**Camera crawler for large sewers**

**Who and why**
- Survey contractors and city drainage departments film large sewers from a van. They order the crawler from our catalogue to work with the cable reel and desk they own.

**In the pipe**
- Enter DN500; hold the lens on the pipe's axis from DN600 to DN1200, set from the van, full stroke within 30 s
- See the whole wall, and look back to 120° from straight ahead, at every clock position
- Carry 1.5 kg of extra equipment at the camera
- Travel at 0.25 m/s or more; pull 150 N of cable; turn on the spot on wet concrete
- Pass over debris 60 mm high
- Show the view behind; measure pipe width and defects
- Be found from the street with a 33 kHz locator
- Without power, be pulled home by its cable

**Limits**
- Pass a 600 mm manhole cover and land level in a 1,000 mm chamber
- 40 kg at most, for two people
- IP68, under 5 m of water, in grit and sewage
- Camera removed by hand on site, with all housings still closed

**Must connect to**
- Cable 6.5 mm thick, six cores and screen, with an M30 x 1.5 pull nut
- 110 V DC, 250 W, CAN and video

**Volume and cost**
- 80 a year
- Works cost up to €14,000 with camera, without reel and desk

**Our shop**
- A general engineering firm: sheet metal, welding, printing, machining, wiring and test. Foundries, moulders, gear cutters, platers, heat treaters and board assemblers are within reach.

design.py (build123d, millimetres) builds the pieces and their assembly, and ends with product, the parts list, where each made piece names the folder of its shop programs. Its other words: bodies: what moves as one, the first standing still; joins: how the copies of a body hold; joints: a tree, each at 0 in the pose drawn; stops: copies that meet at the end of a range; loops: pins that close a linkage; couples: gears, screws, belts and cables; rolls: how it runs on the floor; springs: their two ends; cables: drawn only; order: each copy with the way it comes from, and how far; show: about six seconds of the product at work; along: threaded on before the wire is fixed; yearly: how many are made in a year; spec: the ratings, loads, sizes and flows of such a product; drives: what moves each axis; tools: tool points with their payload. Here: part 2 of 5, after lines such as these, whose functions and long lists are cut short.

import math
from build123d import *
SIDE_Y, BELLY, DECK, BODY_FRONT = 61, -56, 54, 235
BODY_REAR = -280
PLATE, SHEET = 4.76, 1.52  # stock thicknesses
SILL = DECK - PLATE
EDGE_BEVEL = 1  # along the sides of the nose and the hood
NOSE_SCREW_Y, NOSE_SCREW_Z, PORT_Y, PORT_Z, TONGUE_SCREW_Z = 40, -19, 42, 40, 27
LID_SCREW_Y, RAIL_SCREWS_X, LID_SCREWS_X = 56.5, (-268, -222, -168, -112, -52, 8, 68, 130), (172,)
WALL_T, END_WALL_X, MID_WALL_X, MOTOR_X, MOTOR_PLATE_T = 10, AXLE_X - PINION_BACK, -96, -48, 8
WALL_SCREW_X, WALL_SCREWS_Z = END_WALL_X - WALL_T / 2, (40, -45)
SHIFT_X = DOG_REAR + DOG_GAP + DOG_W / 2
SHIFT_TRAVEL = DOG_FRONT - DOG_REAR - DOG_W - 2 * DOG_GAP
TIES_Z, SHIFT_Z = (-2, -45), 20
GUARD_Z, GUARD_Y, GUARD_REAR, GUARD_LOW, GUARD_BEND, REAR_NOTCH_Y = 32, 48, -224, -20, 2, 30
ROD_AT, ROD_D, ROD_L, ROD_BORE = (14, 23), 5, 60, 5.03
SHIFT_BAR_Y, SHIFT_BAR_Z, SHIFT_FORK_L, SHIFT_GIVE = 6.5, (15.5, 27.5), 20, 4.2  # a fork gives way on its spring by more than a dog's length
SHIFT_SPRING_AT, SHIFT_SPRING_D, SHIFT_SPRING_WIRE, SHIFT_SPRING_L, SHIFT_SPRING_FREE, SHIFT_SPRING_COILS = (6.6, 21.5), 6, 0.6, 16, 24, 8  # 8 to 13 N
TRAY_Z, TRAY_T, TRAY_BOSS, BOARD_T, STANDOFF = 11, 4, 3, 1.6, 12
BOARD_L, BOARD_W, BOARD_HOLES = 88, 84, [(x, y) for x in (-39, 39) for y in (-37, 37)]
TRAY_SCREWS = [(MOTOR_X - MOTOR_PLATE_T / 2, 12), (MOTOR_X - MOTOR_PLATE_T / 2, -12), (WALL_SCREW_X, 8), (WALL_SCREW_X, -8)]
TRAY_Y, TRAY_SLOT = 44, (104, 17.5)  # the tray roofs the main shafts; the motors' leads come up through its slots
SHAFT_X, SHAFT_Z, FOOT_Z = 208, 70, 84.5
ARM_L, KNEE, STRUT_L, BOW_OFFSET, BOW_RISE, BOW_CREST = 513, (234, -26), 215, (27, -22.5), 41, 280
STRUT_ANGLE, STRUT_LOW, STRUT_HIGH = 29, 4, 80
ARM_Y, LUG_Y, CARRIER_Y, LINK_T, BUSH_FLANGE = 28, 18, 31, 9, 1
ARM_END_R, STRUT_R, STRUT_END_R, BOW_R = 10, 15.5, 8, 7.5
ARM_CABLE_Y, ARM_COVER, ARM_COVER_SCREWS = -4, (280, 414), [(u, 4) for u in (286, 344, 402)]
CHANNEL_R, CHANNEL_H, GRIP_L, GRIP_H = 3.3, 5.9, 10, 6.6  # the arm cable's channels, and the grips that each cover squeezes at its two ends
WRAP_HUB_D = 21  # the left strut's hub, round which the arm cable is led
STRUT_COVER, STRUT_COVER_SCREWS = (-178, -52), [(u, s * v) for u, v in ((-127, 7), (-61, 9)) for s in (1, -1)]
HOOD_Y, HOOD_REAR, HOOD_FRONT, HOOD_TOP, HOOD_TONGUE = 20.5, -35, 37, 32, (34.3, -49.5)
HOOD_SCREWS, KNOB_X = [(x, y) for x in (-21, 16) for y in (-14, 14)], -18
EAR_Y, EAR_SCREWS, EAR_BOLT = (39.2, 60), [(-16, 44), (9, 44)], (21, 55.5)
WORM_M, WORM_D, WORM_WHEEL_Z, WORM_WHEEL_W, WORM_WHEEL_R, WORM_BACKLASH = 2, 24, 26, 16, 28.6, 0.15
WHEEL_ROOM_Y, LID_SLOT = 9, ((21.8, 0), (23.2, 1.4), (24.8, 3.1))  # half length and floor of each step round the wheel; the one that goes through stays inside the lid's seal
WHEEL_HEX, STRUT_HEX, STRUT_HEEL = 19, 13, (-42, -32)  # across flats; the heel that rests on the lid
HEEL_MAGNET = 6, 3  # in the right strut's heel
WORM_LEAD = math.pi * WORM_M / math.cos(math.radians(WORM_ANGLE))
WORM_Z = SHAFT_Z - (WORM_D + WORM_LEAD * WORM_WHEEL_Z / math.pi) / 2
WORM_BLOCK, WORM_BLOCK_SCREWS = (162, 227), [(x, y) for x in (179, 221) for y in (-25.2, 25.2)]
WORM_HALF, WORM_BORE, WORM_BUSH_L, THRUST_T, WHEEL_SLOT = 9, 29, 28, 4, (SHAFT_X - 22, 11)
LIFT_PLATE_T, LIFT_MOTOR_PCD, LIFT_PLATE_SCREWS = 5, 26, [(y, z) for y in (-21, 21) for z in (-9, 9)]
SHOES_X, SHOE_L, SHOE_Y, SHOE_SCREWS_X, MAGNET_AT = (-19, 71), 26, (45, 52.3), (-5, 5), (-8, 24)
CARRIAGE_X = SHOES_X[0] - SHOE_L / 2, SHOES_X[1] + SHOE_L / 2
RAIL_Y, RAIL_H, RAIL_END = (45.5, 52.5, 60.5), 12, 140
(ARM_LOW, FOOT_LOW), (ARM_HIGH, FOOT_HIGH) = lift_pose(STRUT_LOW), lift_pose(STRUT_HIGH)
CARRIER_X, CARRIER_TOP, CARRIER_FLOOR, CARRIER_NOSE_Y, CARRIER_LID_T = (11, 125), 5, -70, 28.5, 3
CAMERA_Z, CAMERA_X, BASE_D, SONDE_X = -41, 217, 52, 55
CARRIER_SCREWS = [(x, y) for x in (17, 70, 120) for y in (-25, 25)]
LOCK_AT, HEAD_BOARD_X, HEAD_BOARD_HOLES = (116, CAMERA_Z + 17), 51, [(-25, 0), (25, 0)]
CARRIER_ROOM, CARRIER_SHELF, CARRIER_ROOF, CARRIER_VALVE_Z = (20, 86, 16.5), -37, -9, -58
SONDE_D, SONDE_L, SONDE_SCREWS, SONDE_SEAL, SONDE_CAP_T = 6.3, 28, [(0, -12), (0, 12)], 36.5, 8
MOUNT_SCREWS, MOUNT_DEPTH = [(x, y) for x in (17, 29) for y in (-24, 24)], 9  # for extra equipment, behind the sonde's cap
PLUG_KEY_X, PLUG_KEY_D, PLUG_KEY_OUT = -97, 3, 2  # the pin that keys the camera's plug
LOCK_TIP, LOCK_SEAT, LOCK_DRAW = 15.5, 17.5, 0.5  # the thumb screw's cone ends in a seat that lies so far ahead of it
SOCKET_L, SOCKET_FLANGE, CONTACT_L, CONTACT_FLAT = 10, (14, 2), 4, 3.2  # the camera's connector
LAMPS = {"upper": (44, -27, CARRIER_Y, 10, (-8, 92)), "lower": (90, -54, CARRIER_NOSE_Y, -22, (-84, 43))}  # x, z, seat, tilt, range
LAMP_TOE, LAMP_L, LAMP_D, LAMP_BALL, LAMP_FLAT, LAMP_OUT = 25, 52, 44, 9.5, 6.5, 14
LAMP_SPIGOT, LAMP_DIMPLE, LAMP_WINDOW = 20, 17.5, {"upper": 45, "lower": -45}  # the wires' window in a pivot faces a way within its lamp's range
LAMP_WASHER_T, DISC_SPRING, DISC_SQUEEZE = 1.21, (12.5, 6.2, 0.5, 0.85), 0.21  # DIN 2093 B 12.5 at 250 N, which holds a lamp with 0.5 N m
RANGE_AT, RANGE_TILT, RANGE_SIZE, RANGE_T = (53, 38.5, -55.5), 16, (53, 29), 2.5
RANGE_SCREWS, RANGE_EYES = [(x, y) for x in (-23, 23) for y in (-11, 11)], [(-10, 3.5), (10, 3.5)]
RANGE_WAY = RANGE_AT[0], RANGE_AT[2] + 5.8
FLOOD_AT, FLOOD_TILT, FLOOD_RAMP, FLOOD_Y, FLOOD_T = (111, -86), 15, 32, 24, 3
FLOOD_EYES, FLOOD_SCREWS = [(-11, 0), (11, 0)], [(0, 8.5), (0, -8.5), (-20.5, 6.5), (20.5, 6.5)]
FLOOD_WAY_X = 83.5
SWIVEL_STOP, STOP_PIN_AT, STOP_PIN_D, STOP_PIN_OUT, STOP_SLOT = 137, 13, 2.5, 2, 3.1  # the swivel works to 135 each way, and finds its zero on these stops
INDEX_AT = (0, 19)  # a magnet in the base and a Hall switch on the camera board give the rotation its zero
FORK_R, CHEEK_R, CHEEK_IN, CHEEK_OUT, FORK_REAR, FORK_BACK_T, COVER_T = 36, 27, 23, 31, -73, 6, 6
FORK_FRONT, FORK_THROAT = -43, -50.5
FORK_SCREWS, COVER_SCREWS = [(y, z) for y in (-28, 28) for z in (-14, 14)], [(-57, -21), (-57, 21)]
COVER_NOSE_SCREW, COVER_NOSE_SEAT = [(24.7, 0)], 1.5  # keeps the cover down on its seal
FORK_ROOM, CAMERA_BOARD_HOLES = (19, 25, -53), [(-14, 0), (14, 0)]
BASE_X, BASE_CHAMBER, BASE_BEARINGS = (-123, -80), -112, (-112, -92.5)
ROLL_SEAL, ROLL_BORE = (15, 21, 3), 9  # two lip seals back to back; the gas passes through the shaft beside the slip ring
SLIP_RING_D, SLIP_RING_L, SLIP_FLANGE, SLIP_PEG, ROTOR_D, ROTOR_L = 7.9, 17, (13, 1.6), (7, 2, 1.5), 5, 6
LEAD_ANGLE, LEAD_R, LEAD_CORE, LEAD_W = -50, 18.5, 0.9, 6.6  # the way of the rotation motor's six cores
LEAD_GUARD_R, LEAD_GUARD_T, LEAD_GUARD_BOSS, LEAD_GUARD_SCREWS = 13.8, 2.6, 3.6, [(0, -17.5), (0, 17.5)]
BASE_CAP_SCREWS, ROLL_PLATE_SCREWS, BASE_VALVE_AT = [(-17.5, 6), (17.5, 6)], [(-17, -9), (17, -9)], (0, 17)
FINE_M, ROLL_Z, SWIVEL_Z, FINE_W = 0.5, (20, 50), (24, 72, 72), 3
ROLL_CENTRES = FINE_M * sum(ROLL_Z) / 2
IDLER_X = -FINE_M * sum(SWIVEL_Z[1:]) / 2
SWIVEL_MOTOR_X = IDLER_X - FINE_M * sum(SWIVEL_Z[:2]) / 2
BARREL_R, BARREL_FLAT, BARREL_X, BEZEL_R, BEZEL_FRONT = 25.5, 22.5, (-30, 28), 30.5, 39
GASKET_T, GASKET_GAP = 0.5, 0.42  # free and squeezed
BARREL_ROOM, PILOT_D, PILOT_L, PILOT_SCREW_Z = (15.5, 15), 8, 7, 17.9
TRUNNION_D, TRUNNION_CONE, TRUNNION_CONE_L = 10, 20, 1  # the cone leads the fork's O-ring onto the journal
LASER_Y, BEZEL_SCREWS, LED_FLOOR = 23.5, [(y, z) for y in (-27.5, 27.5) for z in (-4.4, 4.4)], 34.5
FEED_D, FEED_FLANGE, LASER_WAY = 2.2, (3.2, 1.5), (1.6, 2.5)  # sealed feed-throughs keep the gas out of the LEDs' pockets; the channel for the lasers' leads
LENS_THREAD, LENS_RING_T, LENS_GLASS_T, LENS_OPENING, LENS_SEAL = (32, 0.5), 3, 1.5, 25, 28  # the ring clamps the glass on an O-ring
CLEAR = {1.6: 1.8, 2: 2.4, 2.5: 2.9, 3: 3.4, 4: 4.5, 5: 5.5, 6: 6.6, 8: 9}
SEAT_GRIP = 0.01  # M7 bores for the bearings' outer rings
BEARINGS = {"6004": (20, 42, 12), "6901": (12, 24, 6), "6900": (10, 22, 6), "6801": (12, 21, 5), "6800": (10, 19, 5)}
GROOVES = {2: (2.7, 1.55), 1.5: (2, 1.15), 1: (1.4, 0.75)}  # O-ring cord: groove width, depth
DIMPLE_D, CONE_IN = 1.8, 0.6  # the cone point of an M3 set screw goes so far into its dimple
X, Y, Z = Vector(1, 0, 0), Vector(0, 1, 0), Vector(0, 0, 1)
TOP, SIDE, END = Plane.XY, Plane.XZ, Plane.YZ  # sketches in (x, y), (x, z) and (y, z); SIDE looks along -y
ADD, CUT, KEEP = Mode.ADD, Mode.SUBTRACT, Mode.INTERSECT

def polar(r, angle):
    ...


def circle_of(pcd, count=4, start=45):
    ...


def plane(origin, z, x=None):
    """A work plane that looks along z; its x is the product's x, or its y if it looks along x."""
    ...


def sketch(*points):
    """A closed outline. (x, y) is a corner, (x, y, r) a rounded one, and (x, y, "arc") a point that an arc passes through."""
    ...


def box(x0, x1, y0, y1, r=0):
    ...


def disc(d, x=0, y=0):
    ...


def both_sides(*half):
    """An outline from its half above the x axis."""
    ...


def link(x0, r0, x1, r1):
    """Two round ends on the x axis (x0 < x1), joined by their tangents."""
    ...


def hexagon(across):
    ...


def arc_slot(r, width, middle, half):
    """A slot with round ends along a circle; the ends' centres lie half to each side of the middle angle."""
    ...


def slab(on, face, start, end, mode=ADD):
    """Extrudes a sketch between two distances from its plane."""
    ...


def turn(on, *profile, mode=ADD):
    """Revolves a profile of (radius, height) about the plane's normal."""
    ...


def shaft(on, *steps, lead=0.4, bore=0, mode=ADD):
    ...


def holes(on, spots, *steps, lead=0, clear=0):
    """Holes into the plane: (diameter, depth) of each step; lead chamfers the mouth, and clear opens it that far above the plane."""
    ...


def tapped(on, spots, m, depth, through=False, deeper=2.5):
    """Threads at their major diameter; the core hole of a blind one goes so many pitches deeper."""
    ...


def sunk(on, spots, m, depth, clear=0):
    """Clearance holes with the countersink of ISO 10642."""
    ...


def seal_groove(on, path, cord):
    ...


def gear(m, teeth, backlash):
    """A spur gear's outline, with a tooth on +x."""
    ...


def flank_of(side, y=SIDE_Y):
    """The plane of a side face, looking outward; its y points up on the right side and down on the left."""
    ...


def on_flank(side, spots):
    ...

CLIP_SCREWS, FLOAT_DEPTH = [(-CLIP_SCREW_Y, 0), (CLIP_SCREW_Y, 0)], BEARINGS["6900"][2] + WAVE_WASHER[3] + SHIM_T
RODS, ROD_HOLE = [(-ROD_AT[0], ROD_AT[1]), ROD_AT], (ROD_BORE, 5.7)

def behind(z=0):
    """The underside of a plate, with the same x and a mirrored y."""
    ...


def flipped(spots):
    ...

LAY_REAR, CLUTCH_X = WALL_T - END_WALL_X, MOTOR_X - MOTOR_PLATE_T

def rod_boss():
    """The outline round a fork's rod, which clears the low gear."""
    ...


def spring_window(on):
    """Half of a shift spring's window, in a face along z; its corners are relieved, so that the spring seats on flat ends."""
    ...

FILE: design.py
def make_shift_slide():
    """The lead screw moves it, and it moves each fork through a spring; its two ends stop on the bulkheads."""
    with BuildPart() as part:
        rear, front, flange = LAY_REAR - SHIFT_X, MID_WALL_X - SHIFT_X - SHIFT_TRAVEL, SHIFT_FORK_L / 2 + SHIFT_GIVE
        slab(TOP, sketch(*rod_boss(), *((-y, z) for y, z in rod_boss()[::-1])), rear, front)
        for s in (1, -1):
            face = plane((s * SHIFT_BAR_Y, SHIFT_SPRING_AT[1], 0), s * X, Z)
            slab(face, box(-flange, flange, -20, 20), 0, 20, CUT)
            spring_window(face)
        holes(TOP.offset(front), RODS, (ROD_BORE, front - rear), lead=0.3)
        holes(behind(rear), [(0, -SHIFT_Z)], (CLEAR[4], flange - rear))
        tapped(TOP.offset(front), [(0, SHIFT_Z)], 4, front - flange, True)
    return part.part


def make_shift_spring():
    return make_rod((SHIFT_SPRING_D, 0, SHIFT_SPRING_L), bore=SHIFT_SPRING_D - 2 * SHIFT_SPRING_WIRE)


def make_board_tray():
    with BuildPart() as tray:
        rear, front = MOTOR_X - MOTOR_PLATE_T - 2, END_WALL_X - WALL_T - 2
        slab(TOP, both_sides((rear + 2.2, 6.3, 2), (rear, 6.3), (rear, TRAY_Y, 4), (front, TRAY_Y, 4), (front, 13, 3.5), (END_WALL_X, 13, 2)), 0, TRAY_T)
        for spot in BOARD_HOLES:
            slab(TOP, disc(8, *spot), TRAY_T, TRAY_T + TRAY_BOSS)
        slab(TOP, box(-28, 28, -28, 28, 8), 0, TRAY_T, CUT)
        for s in (1, -1):
            slab(TOP, Pos(TRAY_SLOT[0], s * TRAY_SLOT[1]) * link(-8, 4, 8, 4), 0, TRAY_T, CUT)
        tapped(TOP.offset(TRAY_T + TRAY_BOSS), BOARD_HOLES, 3, TRAY_T + TRAY_BOSS, True)
        sunk(TOP.offset(TRAY_T), TRAY_SCREWS, 4, TRAY_T)
    return tray.part


GUARD_WALLS, GUARD_FRONT = (-WALL_SCREW_X, MID_WALL_X + WALL_T / 2), MID_WALL_X + WALL_T
GUARD_SCREWS = [(x, y) for x in GUARD_WALLS for y, _ in CLIP_SCREWS]


def guard_cutouts():
    """Its screws, and the notches round the rear bulkhead's ears."""
    for s in (1, -1):
        slab(TOP, Pos(-WALL_SCREW_X, s * GUARD_Y) * box(-WALL_T / 2 - 0.5, WALL_T / 2 + 0.5, REAR_NOTCH_Y - 6.5 - GUARD_Y, GUARD_Y + 6.5 - REAR_NOTCH_Y, 1), 0, SHEET, CUT)
    holes(TOP.offset(SHEET), GUARD_SCREWS, (CLEAR[4], SHEET))


def make_gear_guard():
    """Roofs the gearboxes and the rear bevel gears, and walls them off from the supply's room; the leads are clipped on top of it."""
    with BuildPart() as guard:
        inner, low = GUARD_REAR + SHEET, GUARD_LOW - GUARD_Z
        slab(SIDE, sketch((GUARD_FRONT, 0), (GUARD_FRONT, SHEET), (GUARD_REAR, SHEET, GUARD_BEND + SHEET), (GUARD_REAR, low), (inner, low), (inner, 0, GUARD_BEND)), -GUARD_Y, GUARD_Y)
        guard_cutouts()
    return guard.part


def circuit_board(outline, spots=(), d=3.2, thickness=BOARD_T):
    with BuildPart() as board:
        slab(TOP, outline, 0, thickness)
        if spots:
            holes(TOP.offset(thickness), spots, (d, thickness))
    return board.part


def make_drive_board():
    return circuit_board(box(-BOARD_L / 2, BOARD_L / 2, -BOARD_W / 2, BOARD_W / 2, 3), BOARD_HOLES)


def make_power_board():
    return make_drive_board()


# ================================================================ lift
LID_TOP = DECK - SHAFT_Z  # seen from the lift shaft
ACROSS = plane((0, 0, 0), Y, -X)  # sketches in (-x, z), looking along +y


def hood_outline():
    low = HOOD_TONGUE[1] - 5
    return sketch((HOOD_REAR, low), (HOOD_FRONT, low), (HOOD_FRONT, HOOD_TOP, 27), (HOOD_REAR, HOOD_TOP, 8))


def make_hood():
    with BuildPart() as hood:
        inner, low = HOOD_TONGUE
        slab(SIDE, hood_outline(), -HOOD_Y, HOOD_Y)
        chamfer(hood.edges().filter_by(Plane.XZ), EDGE_BEVEL)
        slab(SIDE, box(HOOD_REAR, inner, low - 5, LID_TOP), -HOOD_Y, HOOD_Y, CUT)
        slab(END, box(-HOOD_Y, HOOD_Y, low, 60, 3.5), -50, 50, KEEP)
        for x, z in ((30.4, 14), (27.4, 23), (21.5, 26.5), (12.5, 29.5)):  # room for the worm wheel
            slab(TOP, box(-x, x, -WHEEL_ROOM_Y - 1, WHEEL_ROOM_Y + 1, 7.3), LID_TOP, z, CUT)
        for side in (1, -1):
            holes(flank_of(side, HOOD_Y), [(0, 0)], (24, HOOD_Y), lead=0.5)
        tapped(behind(LID_TOP), HOOD_SCREWS, 4, 8.5)
        sunk(END.offset(HOOD_FRONT), [(0, TONGUE_SCREW_Z - SHAFT_Z)], 3, HOOD_FRONT - inner)
        tapped(TOP.offset(HOOD_TOP), [(KNOB_X, 0)], 6, 10, True)
    return hood.part


def make_grease_plug():
    with BuildPart() as plug:
        shaft(TOP, (6, -7.5, -1.5), (4.6, -1.5, 0), (14, 0, 5), lead=0.6)  # M6
        slab(TOP, box(-8, 8, -0.8, 0.8), 3.5, 5, CUT)
    return plug.part


def make_hood_bush():
    with BuildPart() as bush:
        shaft(TOP, (24.04, WORM_WHEEL_W / 2 + 0.1, HOOD_Y), lead=0.5, bore=15.03)
    return bush.part


def ear(side):
    with BuildPart() as part:
        y0, y1 = sorted(-side * y for y in EAR_Y)
        slab(SIDE, sketch((-24, LID_TOP), (27, LID_TOP), (27, -7), (17, 5.5, "arc"), (0, 11), (-17, 5, "arc"), (-24, -7)), y0, y1)
        holes(plane((0, side * EAR_Y[0], 0), -side * Y), [(0, 0)], (12, 12), lead=0.4)
        tapped(behind(LID_TOP), [(x, -side * y) for x, y in EAR_SCREWS], 4, 8.5)
        holes(TOP.offset(11), [(EAR_BOLT[0], side * EAR_BOLT[1])], (6, 17.5), (CLEAR[3], 11 - LID_TOP))
    return part.part


def make_left_ear():
    return ear(1)


def make_right_ear():
    return ear(-1)


STRUT_HUB = (HOOD_Y + 0.2, ARM_Y + BUSH_FLANGE + LINK_T)
STRUT_IN = ARM_Y + BUSH_FLANGE
SHAFT_SEAL = (14, 14 + GROOVES[1.5][0])
CHANNEL_Y, CHANNEL_Z = STRUT_IN + SHEET + CHANNEL_H / 2, CHANNEL_H / 2 - ARM_END_R  # the arm cable in the left strut and in the arm
STRUT_GRIPS, ARM_GRIPS = ((a + 7, b - 7) for a, b in (STRUT_COVER, ARM_COVER))


def lift_shaft_blank():
    half = [(14.98, WORM_WHEEL_W / 2, SHAFT_SEAL[0]), (12.6, *SHAFT_SEAL), (14.98, SHAFT_SEAL[1], STRUT_HUB[1]), (9.97, STRUT_HUB[1], EAR_Y[0] + 10)]
    shaft(TOP, *((d, -b, -a) for d, a, b in half[::-1]), (21.5, -WORM_WHEEL_W / 2, WORM_WHEEL_W / 2), *half, lead=0.6)


def make_lift_shaft():
    """Hexagons carry the torque from the worm wheel to the struts."""
    with BuildPart() as part:
        lift_shaft_blank()
        slab(TOP, disc(30) - hexagon(WHEEL_HEX - 0.05), -WORM_WHEEL_W / 2, WORM_WHEEL_W / 2, CUT)
        for end in (TOP, behind()):
            slab(end, disc(30) - hexagon(STRUT_HEX - 0.05), *STRUT_HUB, CUT)
    return part.part


WORM_REAR, WORM_FRONT = (x - SHAFT_X for x in WORM_BLOCK)
WORM_END, WORM_COLLAR, WORM_WALL = WORM_REAR + 0.5, WORM_REAR + WORM_BUSH_L + 0.2, WORM_HALF + THRUST_T
WORM_ROOT, WORM_TIP, WORM_CHAMFER, WORM_JOURNALS = WORM_D / 2 - 1.25 * WORM_M, WORM_D / 2 + WORM_M, 3.2, (13.98, 7.98)
WORM_GAP = WORM_LEAD / 2 - 2 * 1.25 * WORM_M * math.tan(math.radians(20))
WORM_TURN = ((STRUT_ANGLE + 90) * WORM_WHEEL_Z + 180) % 360 - 180  # brings the worm's gap to the wheel's lowest tooth


def worm_blank(grind=0):
    """The thread's ends are chamfered down to its root, so that they leave no feather edge. grind: the stock on the journals, which are ground after hardening."""
    rear, front = (d + 2 * grind for d in WORM_JOURNALS)
    shaft(TOP, (rear, WORM_END, WORM_COLLAR), (18.5, WORM_COLLAR, -WORM_HALF), (2 * WORM_TIP, WORM_CHAMFER - WORM_HALF, WORM_HALF - WORM_CHAMFER), (18.5, WORM_HALF, WORM_HALF), (front, WORM_HALF, WORM_FRONT))
    holes(behind(WORM_END), [(0, 0)], (8, 13), lead=0.3)


def make_worm():
    with BuildPart() as worm:
        worm_blank()
        open_by = (WORM_TIP + 0.3 - WORM_ROOT) * math.tan(math.radians(20))
        gap = SIDE * sketch((WORM_ROOT, -WORM_GAP / 2), (WORM_TIP + 0.3, -WORM_GAP / 2 - open_by), (WORM_TIP + 0.3, WORM_GAP / 2 + open_by), (WORM_ROOT, WORM_GAP / 2))
        one_turn = Solid.sweep(gap, Edge.make_helix(WORM_LEAD, WORM_LEAD, WORM_D / 2), is_frenet=True)
        for k in range(-2, 2):
            add(Pos(0, 0, k * WORM_LEAD) * one_turn, mode=CUT)
        slab(TOP, box(0, 9, -1.5, 1.5), WORM_END, WORM_END + 11, CUT)  # takes the motor shaft's key
    return worm.part


def make_worm_block():
    """Carries the worm at both ends; the lift's weight pushes it forward, onto a thrust bearing."""
    with BuildPart() as block:
        rear, front = WORM_BLOCK
        top, back = SILL - WORM_Z, plane((rear, 0, 0), -X)
        slab(END, box(-30, 30, -16.5, top), rear, front)
        holes(back, [(0, 0)], (WORM_BORE, WORM_WALL - WORM_REAR), (10, front - rear), lead=0.4)
        slab(TOP, box(WHEEL_SLOT[0], front + 9, -WHEEL_ROOM_Y, WHEEL_ROOM_Y, 3.5), WHEEL_SLOT[1], top, CUT)
        tapped(TOP.offset(top), WORM_BLOCK_SCREWS, 4, 9)
        tapped(back, LIFT_PLATE_SCREWS, 4, 9)
    return block.part


def make_worm_bush():
    with BuildPart() as bush:
        shaft(TOP, (WORM_BORE - 0.03, 0, WORM_BUSH_L), bore=14.03)
    return bush.part


def make_lift_motor_plate():
    with BuildPart() as plate:
        slab(TOP, box(-28, 28, -16.5, 16.5, 3), 0, LIFT_PLATE_T)
        holes(TOP.offset(LIFT_PLATE_T), [(0, 0)], (16.05, LIFT_PLATE_T), lead=0.3)
        sunk(TOP.offset(LIFT_PLATE_T), circle_of(LIFT_MOTOR_PCD), 3, LIFT_PLATE_T)
        sunk(behind(), LIFT_PLATE_SCREWS, 4, LIFT_PLATE_T)
    return plate.part


def strut_cover_outline(more=0):
    a, b = STRUT_COVER
    edge = lambda u: STRUT_R + (STRUT_R - STRUT_END_R) * u / STRUT_L + more
    return both_sides((a, edge(a)), (b, edge(b)))


def grip_outline(u=0):
    return box(u - GRIP_L / 2, u + GRIP_L / 2, -GRIP_L / 2, GRIP_L / 2, 2.5)


HEEL_AT = sum(STRUT_HEEL) / 2, -STRUT_IN - LINK_T / 2
HEEL = Plane(Rot(0, -STRUT_LOW, 0) * plane((*HEEL_AT, LID_TOP), -Z).location)  # the face of the right strut's heel


def strut(side):
    """Points along -x from the lift shaft; the left one carries the arm cable under a cover."""
    with BuildPart() as part:
        inner = plane((0, side * STRUT_IN, 0), -side * Y)
        a, b = STRUT_HEEL
        heel = Rot(0, 0, side * STRUT_LOW) * sketch((a - 16, 0), (a, side * LID_TOP), (b, side * LID_TOP), (b + 16, 0))
        outline = (link(-STRUT_L, STRUT_END_R, 0, STRUT_R) + heel).faces()[0]
        slab(inner, outline.fillet_2d(5, [v for v in outline.vertices() if a - 16 < v.X < b + 16 and abs(v.Y) < STRUT_R]), -LINK_T, 0)
        slab(inner, disc(WRAP_HUB_D if side > 0 else 2 * STRUT_R - 1), 0, STRUT_IN - STRUT_HUB[0])
        slab(inner, hexagon(STRUT_HEX), -LINK_T, STRUT_IN - STRUT_HUB[0], CUT)
        holes(inner, [(-STRUT_L, 0)], (10, LINK_T), lead=0.3)
        if side > 0:
            slab(inner, strut_cover_outline(8), -SHEET, 0, CUT)
            slab(inner, link(-197, CHANNEL_R, -24, CHANNEL_R) + [grip_outline(u) for u in STRUT_GRIPS], -SHEET - CHANNEL_H, 0, CUT)
            tapped(inner.offset(-SHEET), STRUT_COVER_SCREWS, 2.5, LINK_T - SHEET, True)
        else:
            holes(HEEL, [(0, 0)], (HEEL_MAGNET[0] + 0.1, HEEL_MAGNET[1] + 0.2))
    return part.part


def make_left_strut():
    return strut(1)


def make_right_strut():
    return strut(-1)


def make_strut_cover():
    with BuildPart() as cover:
        slab(TOP, strut_cover_outline(-0.2) & box(STRUT_COVER[0] + 0.2, STRUT_COVER[1] - 0.2, -20, 20), 0, SHEET)
        holes(TOP.offset(SHEET), STRUT_COVER_SCREWS, (CLEAR[2.5], SHEET), lead=1)
    return cover.part


def make_arm():
    with BuildPart() as arm:
        r, (u, v) = ARM_END_R, KNEE
        slab(SIDE, sketch((0, -r), (u - 34, -r, 30), (u - 8.3, v - 8.7), (u + 1.5, v - 11.9, "arc"), (u + 10.2, v - 6.3), (u + 24, -r, 16), (ARM_L, -r), (ARM_L + r, 0, "arc"), (ARM_L, r), (ARM_L / 2, 20.5, "arc"), (0, r), (-r, 0, "arc")), -ARM_Y, ARM_Y)
        fork = LUG_Y + BUSH_FLANGE
        slab(TOP, box(-30, 20, -fork, fork, 6), -30, 30, CUT)
        slab(TOP, box(ARM_L - 22, ARM_L + 30, -fork, fork, 6), -30, 30, CUT)
        slab(TOP, box(u - 60, u + 50, -12, 12), -50, -r, CUT)
        for s in (1, -1):
            for a, b in ((34, u - 48), (u + 36, ARM_COVER[1] + 4)):
                slab(TOP, box(a, b, s * 17 - 6, s * 17 + 6, 5.8), -r, 7, CUT)
        slab(TOP, box(ARM_COVER[1] + 10, ARM_L, -fork, fork, 6), -r, 7, CUT)
        slab(TOP, Pos(0, ARM_CABLE_Y) * (link(u + 4, CHANNEL_R, ARM_COVER[1] + 20, CHANNEL_R) + [grip_outline(at_u) for at_u in ARM_GRIPS]), -r, CHANNEL_H - r, CUT)
        tapped(behind(-r), flipped(ARM_COVER_SCREWS), 3, 8)
        for side in (1, -1):
            holes(plane((0, side * fork, 0), -side * Y), [(0, 0), (ARM_L, 0)], (10, LINK_T))
            tapped(flank_of(side, ARM_Y), on_flank(side, [KNEE]), 6, ARM_Y - 12, True)
    return arm.part


def make_arm_cover():
    with BuildPart() as cover:
        slab(TOP, box(*ARM_COVER, -9.5, 9.5, 2), 0, SHEET)
        holes(TOP.offset(SHEET), flipped(ARM_COVER_SCREWS), (CLEAR[3], SHEET), lead=1)
    return cover.part


def make_bow():
    """The levelling link: two arcs that meet at the crest, so that it clears the knee."""
    with BuildPart() as bow:
        outer = []
        for end, run in ((0, BOW_CREST), (ARM_L, BOW_CREST - ARM_L)):
            radius = (run**2 + BOW_RISE**2) / (2 * BOW_RISE)
            sweep = math.degrees(math.asin(run / radius))
            point = lambda r, f: (BOW_CREST + polar(radius + r, 90 + sweep * f)[0], BOW_RISE - radius + polar(radius + r, 90 + sweep * f)[1])
            tip = polar(math.copysign(BOW_R, run), 180 + sweep)
            outer.append([(*point(BOW_R, 0.5), "arc"), point(BOW_R, 1), (end + tip[0], tip[1], "arc"), point(-BOW_R, 1), (*point(-BOW_R, 0.5), "arc")])
        slab(TOP, sketch((BOW_CREST, BOW_RISE + BOW_R), *outer[0], (BOW_CREST, BOW_RISE - BOW_R), *outer[1][::-1]), 0, LINK_T)
        holes(TOP.offset(LINK_T), [(0, 0), (ARM_L, 0)], (10, LINK_T), lead=0.3)
    return bow.part


PIVOT_L = LINK_T + BUSH_FLANGE + 0.15


def make_pivot_screw():
    with BuildPart() as screw:
        turn(TOP, (0, -8), (2.4, -8), (3, -7.4), (3, -1.5), (2.3, -1.5), (2.3, 0), (3.98, 0), (3.98, PIVOT_L), (6.5, PIVOT_L), (6.5, PIVOT_L + 2.2), (5.5, PIVOT_L + 3.2), (0, PIVOT_L + 3.2))  # M6
        slab(TOP, box(-8, 8, -0.8, 0.8), PIVOT_L + 1.6, PIVOT_L + 4, CUT)
    return screw.part


SLIDE_Z = DECK - FOOT_Z  # the lid, seen from the arm's foot
SHOE_Z = SLIDE_Z + RAIL_H / 2


def make_carriage():
    with BuildPart() as carriage:
        low, wing, (u, v) = SLIDE_Z + 0.6, SLIDE_Z + RAIL_H - 0.6, BOW_OFFSET
        slab(SIDE, box(*CARRIAGE_X, low, wing), -CARRIER_Y, CARRIER_Y)
        slab(SIDE, box(ARM_END_R, u + 7.4, wing, v + 7.4), -CARRIER_Y, CARRIER_Y)
        for x in SHOES_X:
            slab(TOP, box(x - SHOE_L / 2, x + SHOE_L / 2, -SHOE_Y[0], SHOE_Y[0]), low, wing)
        slab(SIDE, sketch((-ARM_END_R, wing), (ARM_END_R, wing), (ARM_END_R, 0), (0, ARM_END_R, "arc"), (-ARM_END_R, 0)), -LUG_Y, LUG_Y)
        for side in (1, -1):
            slab(TOP, Pos(ARM_END_R, side * LUG_Y) * (box(-3.5, 0, -3.5, 3.5) - disc(7, -3.5, side * 3.5)), wing, v + 7.4)
            tapped(flank_of(side, LUG_Y), [(0, 0)], 6, 10)
            tapped(flank_of(side, CARRIER_Y), on_flank(side, [BOW_OFFSET]), 6, 10)
            tapped(flank_of(side, SHOE_Y[0]), on_flank(side, [(x + dx, SHOE_Z) for x in SHOES_X for dx in SHOE_SCREWS_X]), 3, 8)
        holes(behind(low), flipped([MAGNET_AT]), (8.1, 3.1))
    return carriage.part


def make_shoe():
    with BuildPart() as shoe:
        thick, end = SHOE_Y[1] - SHOE_Y[0], SHOE_L / 2
        slab(SIDE, sketch((-end, 0), (end, 0), (end, thick, 3), (-end, thick, 3)), 0.06 - RAIL_H / 2, RAIL_H / 2 - 0.06)
        holes(TOP.offset(thick), [(x, 0) for x in SHOE_SCREWS_X], (CLEAR[3], thick), lead=2.66)
    return shoe.part


def make_rail():
    """The bar beside the shoes. Its front end stops the raised lift; the folded one rests on the struts' heels, short of the rear end."""
    with BuildPart() as rail:
        lip, inner, outer = (y - LID_SCREW_Y for y in RAIL_Y)
        rear, front = FOOT_LOW + CARRIAGE_X[0] - 0.4, FOOT_HIGH + CARRIAGE_X[1]
        slab(TOP, sketch((BODY_REAR, outer), (BODY_REAR, lip), (rear, lip), (rear, inner, 2.5), (front, inner, 2.5), (front, lip), (RAIL_END, lip), (RAIL_END, outer)), 0, RAIL_H)
        holes(TOP.offset(RAIL_H), [(x, 0) for x in RAIL_SCREWS_X], (CLEAR[4], RAIL_H))
    return rail.part


def make_rail_strip():
    with BuildPart() as strip:
        slab(TOP, box(BODY_REAR, RAIL_END, RAIL_Y[0] - LID_SCREW_Y, RAIL_Y[2] - LID_SCREW_Y, 1.5), 0, PLATE)
        holes(TOP.offset(PLATE), [(x, 0) for x in RAIL_SCREWS_X], (CLEAR[4], PLATE))
    return strip.part


# ================================================================ head carrier and lamps
def range_face(side):
    """The outer face of a rangefinder's housing: it looks sideways and a little down."""
    return plane((RANGE_AT[0], side * RANGE_AT[1], RANGE_AT[2]), (0, side * polar(1, RANGE_TILT)[0], -polar(1, RANGE_TILT)[1]), -side * X)


FLOOD = plane((FLOOD_AT[0], 0, FLOOD_AT[1]), (polar(1, FLOOD_TILT)[0], 0, -polar(1, FLOOD_TILT)[1]))
RANGE_SCREW_L = {11: 20, -11: 12}


def carrier_plan():
    rear, front = CARRIER_X
    return both_sides((rear, CARRIER_Y - 3), (rear + 3, CARRIER_Y), (79, CARRIER_Y), (80.9, CARRIER_NOSE_Y + 0.68, "arc"), (83.5, CARRIER_NOSE_Y), (front - 1.5, CARRIER_NOSE_Y), (front, CARRIER_NOSE_Y - 1.5))


def carrier_seal_path():
    return box(16.8, 98, -20.2, 20.2, 9)


def socket_flange(play=0):
    """The flange of the camera's socket, with the lug that clocks it."""
    return disc(SOCKET_FLANGE[0] + 2 * play) + link(-6.7, 1.65 + play, 0, 1.65 + play)

def make_carrier():
    with BuildPart() as carrier:
        rear, front = CARRIER_X
        slab(TOP, carrier_plan(), CARRIER_FLOOR, CARRIER_TOP)
        slab(SIDE, sketch((84, CARRIER_TOP), (front, -8), (front, CARRIER_TOP)), -40, 40, CUT)
        for s in (1, -1):
            slab(END, sketch((s * 20, CARRIER_TOP), (s * CARRIER_Y, -9.5), (s * CARRIER_Y, CARRIER_TOP)), 74, front, CUT)
        lug = sketch((rear + 2, CARRIER_TOP), (6.2, CARRIER_TOP), (-5.6, 5.6, "arc"), (0, -8), (rear, -16), (rear, -24), (rear + 2, -24))
        slab(SIDE, lug.fillet_2d(10.5, [v for v in lug.vertices() if v.X < rear + 1 and v.Y > -20]), -LUG_Y, LUG_Y)
        # Inside
        a, b, y = CARRIER_ROOM
        slab(TOP, box(a, b, -y, y, 7.5), CARRIER_FLOOR, CARRIER_SHELF, CUT)
        slab(TOP, box(a, b, LAMP_SPIGOT + 0.5 - CARRIER_Y, CARRIER_Y - LAMP_SPIGOT - 0.5, 7.5), CARRIER_SHELF, CARRIER_ROOF, CUT)
        slab(TOP, box(70, 92.5, -7, 7, 4), CARRIER_FLOOR, -50, CUT)
        seal_groove(behind(CARRIER_FLOOR), carrier_seal_path(), 1.5)
        tapped(behind(CARRIER_FLOOR), CARRIER_SCREWS, 3, 6.5)
        holes(END.offset(front), [(0, CAMERA_Z)], (BASE_D, front - CAMERA_X - BASE_X[0]), (12, front - 84), lead=1)
        slab(plane((CAMERA_X + BASE_X[0], 0, CAMERA_Z), X), Rot(0, 0, LEAD_ANGLE) * socket_flange(0.05), -SOCKET_FLANGE[1], 0, CUT)
        slab(plane((front, 0, CAMERA_Z), X, Z), link(0, PLUG_KEY_D / 2 + 0.2, BASE_D / 2 + PLUG_KEY_OUT, PLUG_KEY_D / 2 + 0.2), CAMERA_X + PLUG_KEY_X - PLUG_KEY_D / 2 - 0.5 - front, 0, CUT)
        holes(plane((rear, 0, CAMERA_Z), -X), [(0, 0)], (12, 10))  # M12 x 1.5 gland
        tapped(plane((rear, 0, CARRIER_VALVE_Z), -X), [(0, 0)], 5, a - rear, True)
        top = plane((SONDE_X, 0, CARRIER_TOP), Z)
        holes(top, [(0, 0)], (5.5, CARRIER_TOP - CARRIER_ROOF))
        tapped(top, SONDE_SCREWS, 4, 9.1)
        tapped(TOP.offset(CARRIER_TOP), MOUNT_SCREWS, 4, MOUNT_DEPTH)
        seal_groove(top, disc(SONDE_SEAL), 1.5)
        tapped(flank_of(1, CARRIER_NOSE_Y), on_flank(1, [LOCK_AT]), 5, 14, True)
        for side in (1, -1):
            tapped(flank_of(side, LUG_Y), [(0, 0)], 6, 10)
            tapped(flank_of(side, CARRIER_Y), on_flank(side, [BOW_OFFSET]), 6, 9.5)
            for x, z, seat, *_ in LAMPS.values():
                holes(flank_of(side, seat), on_flank(side, [(x, z)]), (8.4, 1.9), (6, seat - 3), lead=0.3)
                below = CARRIER_SHELF if z > CARRIER_SHELF else CARRIER_FLOOR
                tapped(behind(below), [(x, side * (LAMP_DIMPLE - seat))], 3, z - below, True)
            holes(flank_of(side, CARRIER_Y), on_flank(side, [RANGE_WAY]), (11, GROOVES[1.5][1]), (5.5, 15.5))
            for spot in RANGE_SCREWS:
                tapped(range_face(side), [spot], 2.5, RANGE_SCREW_L[spot[1]] - RANGE_T + 1)
    return carrier.part


def make_carrier_lid():
    with BuildPart() as lid:
        low = CARRIER_FLOOR - CARRIER_LID_T
        slab(TOP, carrier_plan(), low, CARRIER_FLOOR)
        top, chin = (FLOOD.from_local_coords((0, v)) for v in ((low - FLOOD_AT[1]) / polar(1, FLOOD_TILT)[0], -12))
        slab(SIDE, sketch((chin.X - 8 - (low - chin.Z) / math.tan(math.radians(FLOOD_RAMP)), low), (chin.X - 8, chin.Z), (chin.X, chin.Z), (top.X, low)), -FLOOD_Y, FLOOD_Y)
        for s in (1, -1):
            slab(TOP, sketch((50, s * 20.5), (74, s * 20.5, 30), (96, s * (FLOOD_Y - 0.5), 30), (130, s * (FLOOD_Y - 0.5)), (130, s * 30), (50, s * 30)), low - 40, low, CUT)
        holes(FLOOD, FLOOD_EYES, (15, 10), (5.5, 35))
        tapped(FLOOD, FLOOD_SCREWS, 2, 5)
        holes(TOP.offset(CARRIER_FLOOR), [(FLOOD_WAY_X, y) for y, _ in FLOOD_EYES], (4, 8.8))
        for x, y in HEAD_BOARD_HOLES:
            slab(TOP, disc(7, HEAD_BOARD_X + x, y), CARRIER_FLOOR, CARRIER_FLOOR + 5)
        tapped(TOP.offset(CARRIER_FLOOR + 5), [(HEAD_BOARD_X + x, y) for x, y in HEAD_BOARD_HOLES], 2.5, 5.1)
        sunk(behind(low), CARRIER_SCREWS, 3, CARRIER_LID_T)
    return lid.part


def make_flood_bezel():
    with BuildPart() as bezel:
        half = [(17, -12, 1), (FLOOD_Y, -2, 1), (FLOOD_Y, 7, 1), (FLOOD_Y - 2.5, 12, 1)]
        slab(TOP, sketch(*half, *((-x, y, r) for x, y, r in half[::-1])), 0, FLOOD_T)
        holes(TOP.offset(FLOOD_T), FLOOD_EYES, (14, FLOOD_T), lead=1)
        sunk(TOP.offset(FLOOD_T), FLOOD_SCREWS, 2, FLOOD_T)
    return bezel.part


def range_outline():
    return box(-RANGE_SIZE[0] / 2, RANGE_SIZE[0] / 2, -RANGE_SIZE[1] / 2, RANGE_SIZE[1] / 2, 2.5)


def make_rangefinder_housing():
    with BuildPart() as housing:
        slab(TOP, range_outline(), -20, 0)
        depth = lambda v: -((RANGE_AT[1] - CARRIER_Y) / polar(1, RANGE_TILT)[0] + v * math.tan(math.radians(RANGE_TILT)))
        slab(END, sketch((-20, depth(-20)), (20, depth(20)), (20, -30), (-20, -30)), -30, 30, CUT)
        slab(TOP, box(-18, 18, -2.5, 9.5, 2.5), -6, 0, CUT)  # the sensor's pocket
        holes(TOP, [(0, 3.5)], (5.5, 20))
        holes(TOP, RANGE_SCREWS, (CLEAR[2.5], 20))
    return housing.part


def make_rangefinder_plate():
    with BuildPart() as plate:
        slab(TOP, range_outline(), 0, RANGE_T)
        holes(TOP.offset(RANGE_T), RANGE_EYES, (6.5, RANGE_T), lead=1.5)
        sunk(TOP.offset(RANGE_T), RANGE_SCREWS, 2.5, RANGE_T)
    return plate.part


def make_transmitter_cap():
    """Holds the sonde's ferrite rod along the pipe, above all metal."""
    with BuildPart() as cap:
        turn(TOP, (0, 0), (22, 0), (22, SONDE_CAP_T - 1.2), (20.8, SONDE_CAP_T), (0, SONDE_CAP_T))
        slab(TOP, box(-SONDE_L / 2 - 2, SONDE_L / 2 + 2, -SONDE_D / 2 - 0.1, SONDE_D / 2 + 0.1, 1.8), 0, SONDE_D + 0.2, CUT)
        sunk(TOP.offset(SONDE_CAP_T), SONDE_SCREWS, 4, SONDE_CAP_T)
    return cap.part


LAMP_AXLE = plane((0, 0, 0), (polar(1, LAMP_TOE)[0], 0, polar(1, LAMP_TOE)[1]), Y)  # the pivot, pointing away from the carrier
LAMP_FLOOR, LAMP_RIM = 36, 47.3


def lamp_blank():
    neck = polar(LAMP_BALL, 22)
    turn(TOP, (0, -LAMP_BALL), (*polar(LAMP_BALL, -35), "arc"), neck, (20.8, 38), (20.8, 41), (19, 41), (19, 42.5), (20, 42.5), (20, LAMP_RIM - 0.6), (19.4, LAMP_RIM), (17, LAMP_RIM), (17, LAMP_FLOOR), (2.1, LAMP_FLOOR), (2.1, 2), (0, 2))  # M40 x 1


def make_lamp_body():
    with BuildPart() as lamp:
        lamp_blank()
        holes(LAMP_AXLE.offset(LAMP_FLAT), [(0, 0)], (8, 2 * LAMP_FLAT))
        slab(LAMP_AXLE, disc(16), LAMP_FLAT, 22, CUT)
        slab(LAMP_AXLE, disc(14.5), -20, -LAMP_FLAT, CUT)
        holes(Plane(LAMP_AXLE.offset(-LAMP_FLAT).origin, z_dir=-LAMP_AXLE.z_dir), [(0, 0)], (8, 1), lead=0.4)
    return lamp.part


def lamp_bezel_blank():
    r = LAMP_D / 2
    turn(TOP, (20.4, 41), (r - 0.5, 41), (r, 41.5), (r, LAMP_L - 1), (r - 1, LAMP_L), (18.5, LAMP_L), (17.5, LAMP_L - 1), (17.5, LAMP_L - 1.5), (19.46, LAMP_L - 1.5), (19.46, 41.94))


def make_lamp_bezel():
    with BuildPart() as bezel:
        lamp_bezel_blank()
        slab(TOP, disc(40), 41, 48.5, CUT)  # M40 x 1
    return bezel.part


LAMP_IN, LAMP_OFF = LAMP_OUT - LAMP_FLAT, LAMP_OUT + LAMP_FLAT  # the lamp's two flats
LAMP_RINGS = LAMP_IN + 1.5, LAMP_OFF - 1.5
LAMP_NUT = LAMP_OFF + LAMP_WASHER_T + 2 * (DISC_SPRING[3] - DISC_SQUEEZE)
LAMP_PIN_L, LAMP_PIN_FLAT = LAMP_NUT + 4, 2.4


def lamp_pivot_blank():
    (a, b), (width, depth) = LAMP_RINGS, GROOVES[1]
    ring = lambda z: (8 - 2 * depth, z - width / 2, z + width / 2)
    shaft(TOP, (5.98, -LAMP_SPIGOT, 0), (12.5, 0, LAMP_IN), (7.96, LAMP_IN, a - width / 2), ring(a), (7.96, a + width / 2, b - width / 2), ring(b), (7.96, b + width / 2, LAMP_OFF - 0.1),
          (6, LAMP_OFF - 0.1, LAMP_PIN_L), lead=0.5)  # M6
    holes(behind(-LAMP_SPIGOT), [(0, 0)], (3.4, LAMP_SPIGOT + LAMP_OUT))


def make_lamp_pivot():
    """A stud that doesn't turn: it plugs into the carrier, where a set screw holds it. The wires cross from the lamp into its bore through a window between two O-rings."""
    with BuildPart() as pivot:
        lamp_pivot_blank()
        turn(TOP, (0, LAMP_OUT), (1.7, LAMP_OUT), (0, LAMP_OUT + 0.6), mode=CUT)  # the drill's point
        slab(TOP, box(0, 9, -9, 9), LAMP_OUT - 1.5, LAMP_OUT + 3.6, CUT)
        slab(TOP, box(LAMP_PIN_FLAT, 9, -9, 9), LAMP_OFF - 0.1, LAMP_PIN_L, CUT)
        for angle in LAMP_WINDOW.values():
            holes(plane((*polar(3, angle), -LAMP_DIMPLE), (*polar(1, angle), 0)), [(0, 0)], (DIMPLE_D, 6))
    return pivot.part


def make_lamp_washer():
    """Keyed to the pivot's flat, so that turning the lamp can't undo the nut."""
    with BuildPart() as washer:
        slab(TOP, disc(12.5) - (disc(6.2) - box(LAMP_PIN_FLAT + 0.1, 9, -9, 9)), 0, LAMP_WASHER_T)
    return washer.part


def make_lamp_board():
    return circuit_board(disc(33))


def make_head_board():
    return circuit_board(box(-30, 30, -15.8, 15.8, 7), HEAD_BOARD_HOLES, 2.7)


# ================================================================ camera (x ahead, z the swivel axis)
FORK_BACK_X = FORK_REAR - FORK_BACK_T
ROLL_SEALS_X, ROLL_TRACK = BASE_X[1] - ROLL_SEAL[2], (BASE_X[1] - 2 * ROLL_SEAL[2], FORK_BACK_X)
CAP_X, BASE_RIM, CAP_BORE, CAP_SEAL = BASE_X[0] + 3, BASE_X[0] + 0.2, 48, 19.5  # the cap stands proud of the rim, and seals on the floor of the carrier's bore
CAP_RING = BASE_X[0] + 0.9, BASE_X[0] + 0.9 + GROOVES[1][0]
LEAD_AT, LEAD_TURN = polar(LEAD_R, LEAD_ANGLE), Rot(0, 0, LEAD_ANGLE)
LEAD_OUT = math.degrees(math.atan2(LEAD_AT[1] + ROLL_CENTRES, LEAD_AT[0]))  # from the motor to its lead's way


def make_camera_base():
    """The plug of the camera, along z."""
    with BuildPart() as base:
        rear, front = BASE_RIM, BASE_X[1]
        shaft(TOP, (BASE_D - 0.4, rear, rear + 8), (BASE_D - 0.05, rear + 9, front))
        # Inside
        holes(behind(rear), [(0, 0)], (CAP_BORE, CAP_X - rear), (47.2, BASE_CHAMBER - rear), (21 - SEAT_GRIP, BASE_BEARINGS[0] + 5 - rear), (17, BASE_BEARINGS[1] - rear), lead=0.4)
        holes(TOP.offset(front), [(0, 0)], (21 - SEAT_GRIP, front - BASE_BEARINGS[1]), lead=0.4)
        lead_way = Pos(0, -ROLL_CENTRES) * Rot(0, 0, LEAD_OUT) * link(0, LEAD_W / 2, math.dist(LEAD_AT, (0, -ROLL_CENTRES)), LEAD_W / 2)
        slab(TOP, box(-7, 7, -ROLL_CENTRES - 5.7, -ROLL_CENTRES + 5.7, 3.3) + lead_way, BASE_CHAMBER, front - 2, CUT)
        tapped(behind(BASE_CHAMBER), flipped(BASE_CAP_SCREWS + ROLL_PLATE_SCREWS), 2, 5.7)
        holes(TOP.offset(front), [INDEX_AT], (8.1, 3.3))
        holes(plane((0, BASE_D / 2, PLUG_KEY_X), Y), [(0, 0)], (PLUG_KEY_D - 0.01, 6.6))
        # The thumb screw's cone bears on the rear flank of this seat, and wedges the plug home with 230 N against the O-ring's 100
        seat = plane((LOCK_SEAT, LOCK_AT[1] - CAMERA_Z, LOCK_AT[0] - CAMERA_X + LOCK_DRAW), X)
        slab(seat, disc(13), 0, BASE_D / 2, CUT)
        holes(seat, [(0, 0)], (2, 4), lead=LOCK_SEAT - LOCK_TIP)
    return base.part


def base_cap_blank():
    shaft(TOP, (CAP_BORE - 0.06, BASE_X[0], CAP_RING[0]), (CAP_BORE - 2 * GROOVES[1][1], *CAP_RING), (CAP_BORE - 0.06, CAP_RING[1], CAP_X), lead=0.15, bore=8)
    holes(TOP.offset(CAP_X), [(0, 0)], (8 + 2 * GROOVES[1][0], GROOVES[1][1]))  # O-ring under the slip ring's flange


def make_base_cap():
    """Closes the camera, so that it keeps its gas when it is pulled out."""
    with BuildPart() as cap:
        rear = behind(BASE_X[0])
        base_cap_blank()
        seal_groove(rear, disc(CAP_SEAL), 1.5)
        sunk(rear, flipped(BASE_CAP_SCREWS), 2, 3)
        tapped(rear, flipped([BASE_VALVE_AT]), 5, 3, True)
        sunk(Plane(LEAD_TURN * rear.location), LEAD_GUARD_SCREWS, 2, 3)
        holes(Plane(LEAD_TURN * Pos(0, 0, CAP_X)), [(-SLIP_PEG[0], 0)], (SLIP_PEG[1] + 0.05, SLIP_PEG[2] + 0.2))
    return cap.part


def slip_flange(play=0):
    """The slip ring's flange, with the lobe that carries its peg."""
    return link(-SLIP_PEG[0], 1.8 + play, 0, SLIP_FLANGE[0] / 2 + play)


def make_lead_guard():
    """Clamps the slip ring's flange to the cap, and covers the motor's lead where it crosses behind the roll gear."""
    with BuildPart() as guard:
        reach = LEAD_GUARD_SCREWS[1][1]
        slab(TOP, Rot(0, 0, 90) * (link(-reach, 3, 0, LEAD_GUARD_R) + link(0, LEAD_GUARD_R, reach, 3)), 0, LEAD_GUARD_T)
        for screw in LEAD_GUARD_SCREWS:
            slab(TOP, disc(5, *screw), LEAD_GUARD_T, LEAD_GUARD_BOSS)
        slab(TOP, slip_flange(0.2) + box(0, LEAD_R, -LEAD_W / 2, LEAD_W / 2), 0, SLIP_FLANGE[1], CUT)
        holes(TOP.offset(LEAD_GUARD_T), [(0, 0)], (8.4, LEAD_GUARD_T))
        tapped(TOP.offset(LEAD_GUARD_BOSS), LEAD_GUARD_SCREWS, 2, LEAD_GUARD_BOSS, True)
    return guard.part


def make_roll_motor_plate():
    """Seen from behind."""
    with BuildPart() as plate:
        slab(TOP, (disc(46.4) & box(-21, 21, -30, -6)) - disc(21.6), 0, SHEET)
        slab(TOP, Rot(0, 0, 180 - LEAD_ANGLE) * link(LEAD_R, LEAD_W / 2, 30, LEAD_W / 2), 0, SHEET, CUT)
        holes(TOP.offset(SHEET), [(0, -ROLL_CENTRES)], (4.2, SHEET))
        sunk(TOP.offset(SHEET), [(x, -ROLL_CENTRES) for x in (-4.5, 4.5)], 1.6, SHEET)
        holes(TOP.offset(SHEET), ROLL_PLATE_SCREWS, (2.2, SHEET))
    return plate.part


ROLL_GEAR_X, ROLL_SHOULDER = CAP_X + LEAD_GUARD_T + 0.6, BASE_BEARINGS[1] + BEARINGS["6801"][2]


def make_roll_gear():
    with BuildPart() as part:
        slab(TOP, gear(FINE_M, ROLL_Z[1], 0.04), ROLL_GEAR_X, ROLL_GEAR_X + FINE_W)
        slab(TOP, disc(14.6), ROLL_GEAR_X + FINE_W, BASE_BEARINGS[0])
        holes(behind(ROLL_GEAR_X), [(0, 0)], (11.96, 10), lead=0.3)
    return part.part


def fork_section():
    """Seen along the roll axis: round between the cheeks."""
    corner = math.sqrt(FORK_R**2 - CHEEK_R**2)
    face = both_sides((-FORK_R, 0, "arc"), (-CHEEK_R, corner), (-CHEEK_R, CHEEK_OUT), (CHEEK_R, CHEEK_OUT), (CHEEK_R, corner), (FORK_R, 0, "arc"))
    return face.fillet_2d(3.5, [v for v in face.vertices() if abs(v.Y) < CHEEK_OUT - 1])


def fork_seal_path():
    return box(-FORK_ROOM[0] - 2.2, FORK_ROOM[0] + 2.2, -FORK_ROOM[1] - 2.2, FORK_ROOM[1] + 2.2, 6.2)


def cheek_seal_path(inset=0):
    small, large = 9.8 - inset, 21.5 - inset
    lean = math.degrees(math.acos((small - large) / (IDLER_X - SWIVEL_MOTOR_X)))
    on = lambda x, r, angle: (x + polar(r, angle)[0], polar(r, angle)[1])
    return both_sides((SWIVEL_MOTOR_X - small, 0, "arc"), on(SWIVEL_MOTOR_X, small, lean), on(IDLER_X, large, lean), (*on(IDLER_X, large, 45 + lean / 2), "arc"), (IDLER_X, large), (0, large), (large, 0, "arc"))


def fork_back_blank(grind=0):
    """A cone leads the seals' lips onto their track. grind: the stock on the bearings' seat and on the track, which are ground in one set-up before the track is hard-chromed."""
    track = ROLL_SEAL[0]
    shaft(TOP, (12 + 2 * grind, ROLL_GEAR_X, ROLL_SHOULDER), (track - 1, ROLL_SHOULDER, ROLL_SHOULDER), (track + 2 * grind, ROLL_TRACK[0] + 3 * grind, ROLL_TRACK[1]), (84, FORK_BACK_X, FORK_REAR), lead=0.3, bore=ROLL_BORE)


def make_fork_back():
    """The plate behind the fork with the hollow roll shaft, along z. It is non-magnetic, as the rotation's Hall switch senses its magnet through the plate."""
    with BuildPart() as back:
        fork_back_blank()
        slab(TOP, fork_section(), -130, 0, KEEP)
        sunk(behind(FORK_BACK_X), FORK_SCREWS, 2.5, FORK_BACK_T)
        tapped(TOP.offset(FORK_REAR), CAMERA_BOARD_HOLES, 2, 3.4)
    return back.part


def cheek_outline(inset=0):
    return both_sides((FORK_REAR, CHEEK_R - inset), (0, CHEEK_R - inset), (CHEEK_R - inset, 0, "arc"))


def make_fork():
    with BuildPart() as fork:
        slab(END, fork_section(), FORK_REAR, FORK_FRONT)
        slab(TOP, cheek_outline(), -CHEEK_OUT, CHEEK_OUT)
        slab(TOP, box(FORK_FRONT, 40, -40, 40), -CHEEK_IN, CHEEK_IN, CUT)
        slab(END, box(-26.5, 26.5, -CHEEK_IN, CHEEK_IN, 9.7), FORK_THROAT, FORK_FRONT, CUT)
        # Inside
        slab(END, box(-FORK_ROOM[0], FORK_ROOM[0], -FORK_ROOM[1], FORK_ROOM[1], 4), FORK_REAR, FORK_ROOM[2], CUT)
        seal_groove(plane((FORK_REAR, 0, 0), -X), fork_seal_path(), 1.5)
        tapped(plane((FORK_REAR, 0, 0), -X), FORK_SCREWS, 2.5, 7)
        for s in (1, -1):
            face = plane((0, 0, s * CHEEK_OUT), s * Z)
            holes(face, [(0, 0)], (19 - SEAT_GRIP, 5), (15, 5.3), (12.4, 7.2), (10.3, 8), lead=0.3)
            holes(face, [(IDLER_X, 0)], (6, CHEEK_OUT - CHEEK_IN))
            tapped(face, COVER_SCREWS, 2.5, 5)
            tapped(face, COVER_NOSE_SCREW, 2, 4.2)
            seal_groove(face, cheek_seal_path(), 1.5)
            holes(face, [(SWIVEL_MOTOR_X, 0)], (4.2 if s > 0 else 7, 7))
        holes(TOP.offset(CHEEK_OUT), [(SWIVEL_MOTOR_X, y) for y in (-4.5, 4.5)], (3.4, 3.5), (CLEAR[1.6], 7))
        holes(TOP.offset(CHEEK_OUT), [(STOP_PIN_AT, 0)], (STOP_PIN_D - 0.01, 4.6))
    return fork.part


COVER_CAP_D, COVER_BOSS = 29, 3.5


def make_cheek_cover():
    with BuildPart() as cover:
        slab(TOP, cheek_outline(), 0, COVER_T)
        chamfer(cover.edges().group_by(Axis.Z)[-1], COVER_T - 1)
        slab(TOP, both_sides((-26, 16, 1), (0, 16), (16, 0, "arc")) - disc(COVER_CAP_D + 2, IDLER_X), COVER_T, COVER_T + COVER_BOSS)
        slab(TOP, cheek_seal_path(2), 0, 3.8, CUT)  # room for the gears
        holes(behind(3.8), [(IDLER_X, 0)], (6, GROOVES[1][1]), (CLEAR[3], COVER_T))  # O-ring on the idler post
        holes(TOP.offset(COVER_T), COVER_NOSE_SCREW, (4.2, COVER_T - COVER_NOSE_SEAT), (CLEAR[2], COVER_T))
        holes(TOP.offset(COVER_T), COVER_SCREWS, (4.9, 3.5), (CLEAR[2.5], COVER_T))
    return cover.part


def make_cheek_cap():
    with BuildPart() as cap:
        shaft(TOP, (COVER_CAP_D, 0, 2.4))
        sunk(TOP.offset(2.4), [(0, 0)], 3, 2.4)
        holes(TOP.offset(2.4), [(0, 10), (0, -10)], (2.8, 1.5))
    return cap.part


def make_idler_post():
    with BuildPart() as post:
        shaft(TOP, (6.03, -6, 0), (7.97, 0, 3.8), lead=0.3)
        tapped(TOP.offset(3.8), [(0, 0)], 3, 6.3)
    return post.part


FINE_GEAR_Z = CHEEK_OUT + 0.4
TRUNNION_IN, PILOT_RING = BARREL_FLAT - PILOT_L, (BARREL_FLAT - 0.9 - GROOVES[1][0], BARREL_FLAT - 0.9)


def make_swivel_idler():
    with BuildPart() as part:
        slab(TOP, gear(FINE_M, SWIVEL_Z[1], 0.04), 0, FINE_W)
        holes(TOP.offset(FINE_W), [(0, 0)], (8, FINE_W), lead=0.3)
    return part.part


def trunnion_blank(head_d):
    """Its pilot locates the barrel, and seals in it with an O-ring. The cone's edges are rounded in tumbling."""
    journal = TRUNNION_D + SEAT_GRIP
    shoulder = journal - 2 * TRUNNION_CONE_L * math.tan(math.radians(TRUNNION_CONE))
    shaft(TOP, (PILOT_D - 0.02, TRUNNION_IN, PILOT_RING[0]), (PILOT_D - 2 * GROOVES[1][1], *PILOT_RING), (PILOT_D - 0.02, PILOT_RING[1], BARREL_FLAT), (shoulder, BARREL_FLAT, BARREL_FLAT),
          (journal, BARREL_FLAT + TRUNNION_CONE_L, CHEEK_OUT), (12.8, CHEEK_OUT, FINE_GEAR_Z), (head_d, FINE_GEAR_Z, FINE_GEAR_Z + FINE_W), lead=0.3, bore=4.5)
    holes(plane((PILOT_D / 2, 0, PILOT_SCREW_Z), X), [(0, 0)], (DIMPLE_D, PILOT_D / 2))


def make_swivel_gear():
    with BuildPart() as part:
        trunnion_blank(20)
        slab(TOP, gear(FINE_M, SWIVEL_Z[2], 0.04) - disc(4.5), FINE_GEAR_Z, FINE_GEAR_Z + FINE_W)
        play = math.degrees((STOP_SLOT - STOP_PIN_D) / 2 / STOP_PIN_AT)
        slab(TOP, arc_slot(STOP_PIN_AT, STOP_SLOT, 0, SWIVEL_STOP - play), FINE_GEAR_Z, CHEEK_OUT + STOP_PIN_OUT + 0.2, CUT)
    return part.part


def make_trunnion():
    with BuildPart() as part:
        trunnion_blank(12.8)
        slab(TOP, box(-8, 8, -2.6, 2.6), FINE_GEAR_Z + 0.6, FINE_GEAR_Z + FINE_W, CUT)
    return part.part


BARREL_RIBS = (0, 8.5, -8.5, 16.5, -16.5)


def barrel_blank():
    rear, front = BARREL_X
    turn(END, (0, rear), (BARREL_R - 5, rear), (BARREL_R, rear + 5), (BARREL_R, front - 5), (BEZEL_R - 1, front - 5), (BEZEL_R, front - 4), (BEZEL_R, front), (0, front))


def laser_way():
    return link(0.2 - LASER_Y, LASER_WAY[0], LASER_Y - 0.2, LASER_WAY[0])


def make_barrel():
    with BuildPart() as barrel:
        rear, front = BARREL_X
        barrel_blank()
        slab(END, box(-40, 40, -BARREL_FLAT, BARREL_FLAT), rear, front, KEEP)
        for s in (1, -1):
            for z in BARREL_RIBS:
                floor = math.sqrt(BARREL_R**2 - (abs(z) + 2.5) ** 2) - 0.8
                slab(plane((0, 0, z), s * Y), link(rear - 5, 2.5, front - 11, 2.5), floor, 40, CUT)
            holes(plane((0, 0, s * BARREL_FLAT), s * Z), [(0, 0)], (PILOT_D, 9), lead=0.4)
            holes(END.offset(front), [(0, s * PILOT_SCREW_Z)], (3.2, front - 12), (3, front))  # M3 for the trunnion's set screw
        slab(END, box(-BARREL_ROOM[0], BARREL_ROOM[0], -BARREL_ROOM[1], BARREL_ROOM[1], 5), rear + 5, front, CUT)
        slab(END, laser_way(), front - LASER_WAY[1], front, CUT)
        holes(END.offset(front), BEZEL_SCREWS, (2.2, 5))
    return barrel.part


def led_window(inset=0):
    """One of the two windows round the lens, above the x axis."""
    ring = (disc(2 * (27.5 - inset)) - disc(2 * (17 + inset))) & box(-40, 40, 7 + inset, BARREL_FLAT - 1.2 - inset)
    face = ring.faces()[0]
    return face.fillet_2d(2 - inset, face.vertices())


def bezel_outline():
    return (disc(2 * BEZEL_R) & box(-40, 40, -BARREL_FLAT, BARREL_FLAT)).faces()[0]


BEZEL_BACK = BARREL_X[1] + GASKET_GAP
LENS_SEAT = BEZEL_FRONT - LENS_RING_T - LENS_GLASS_T
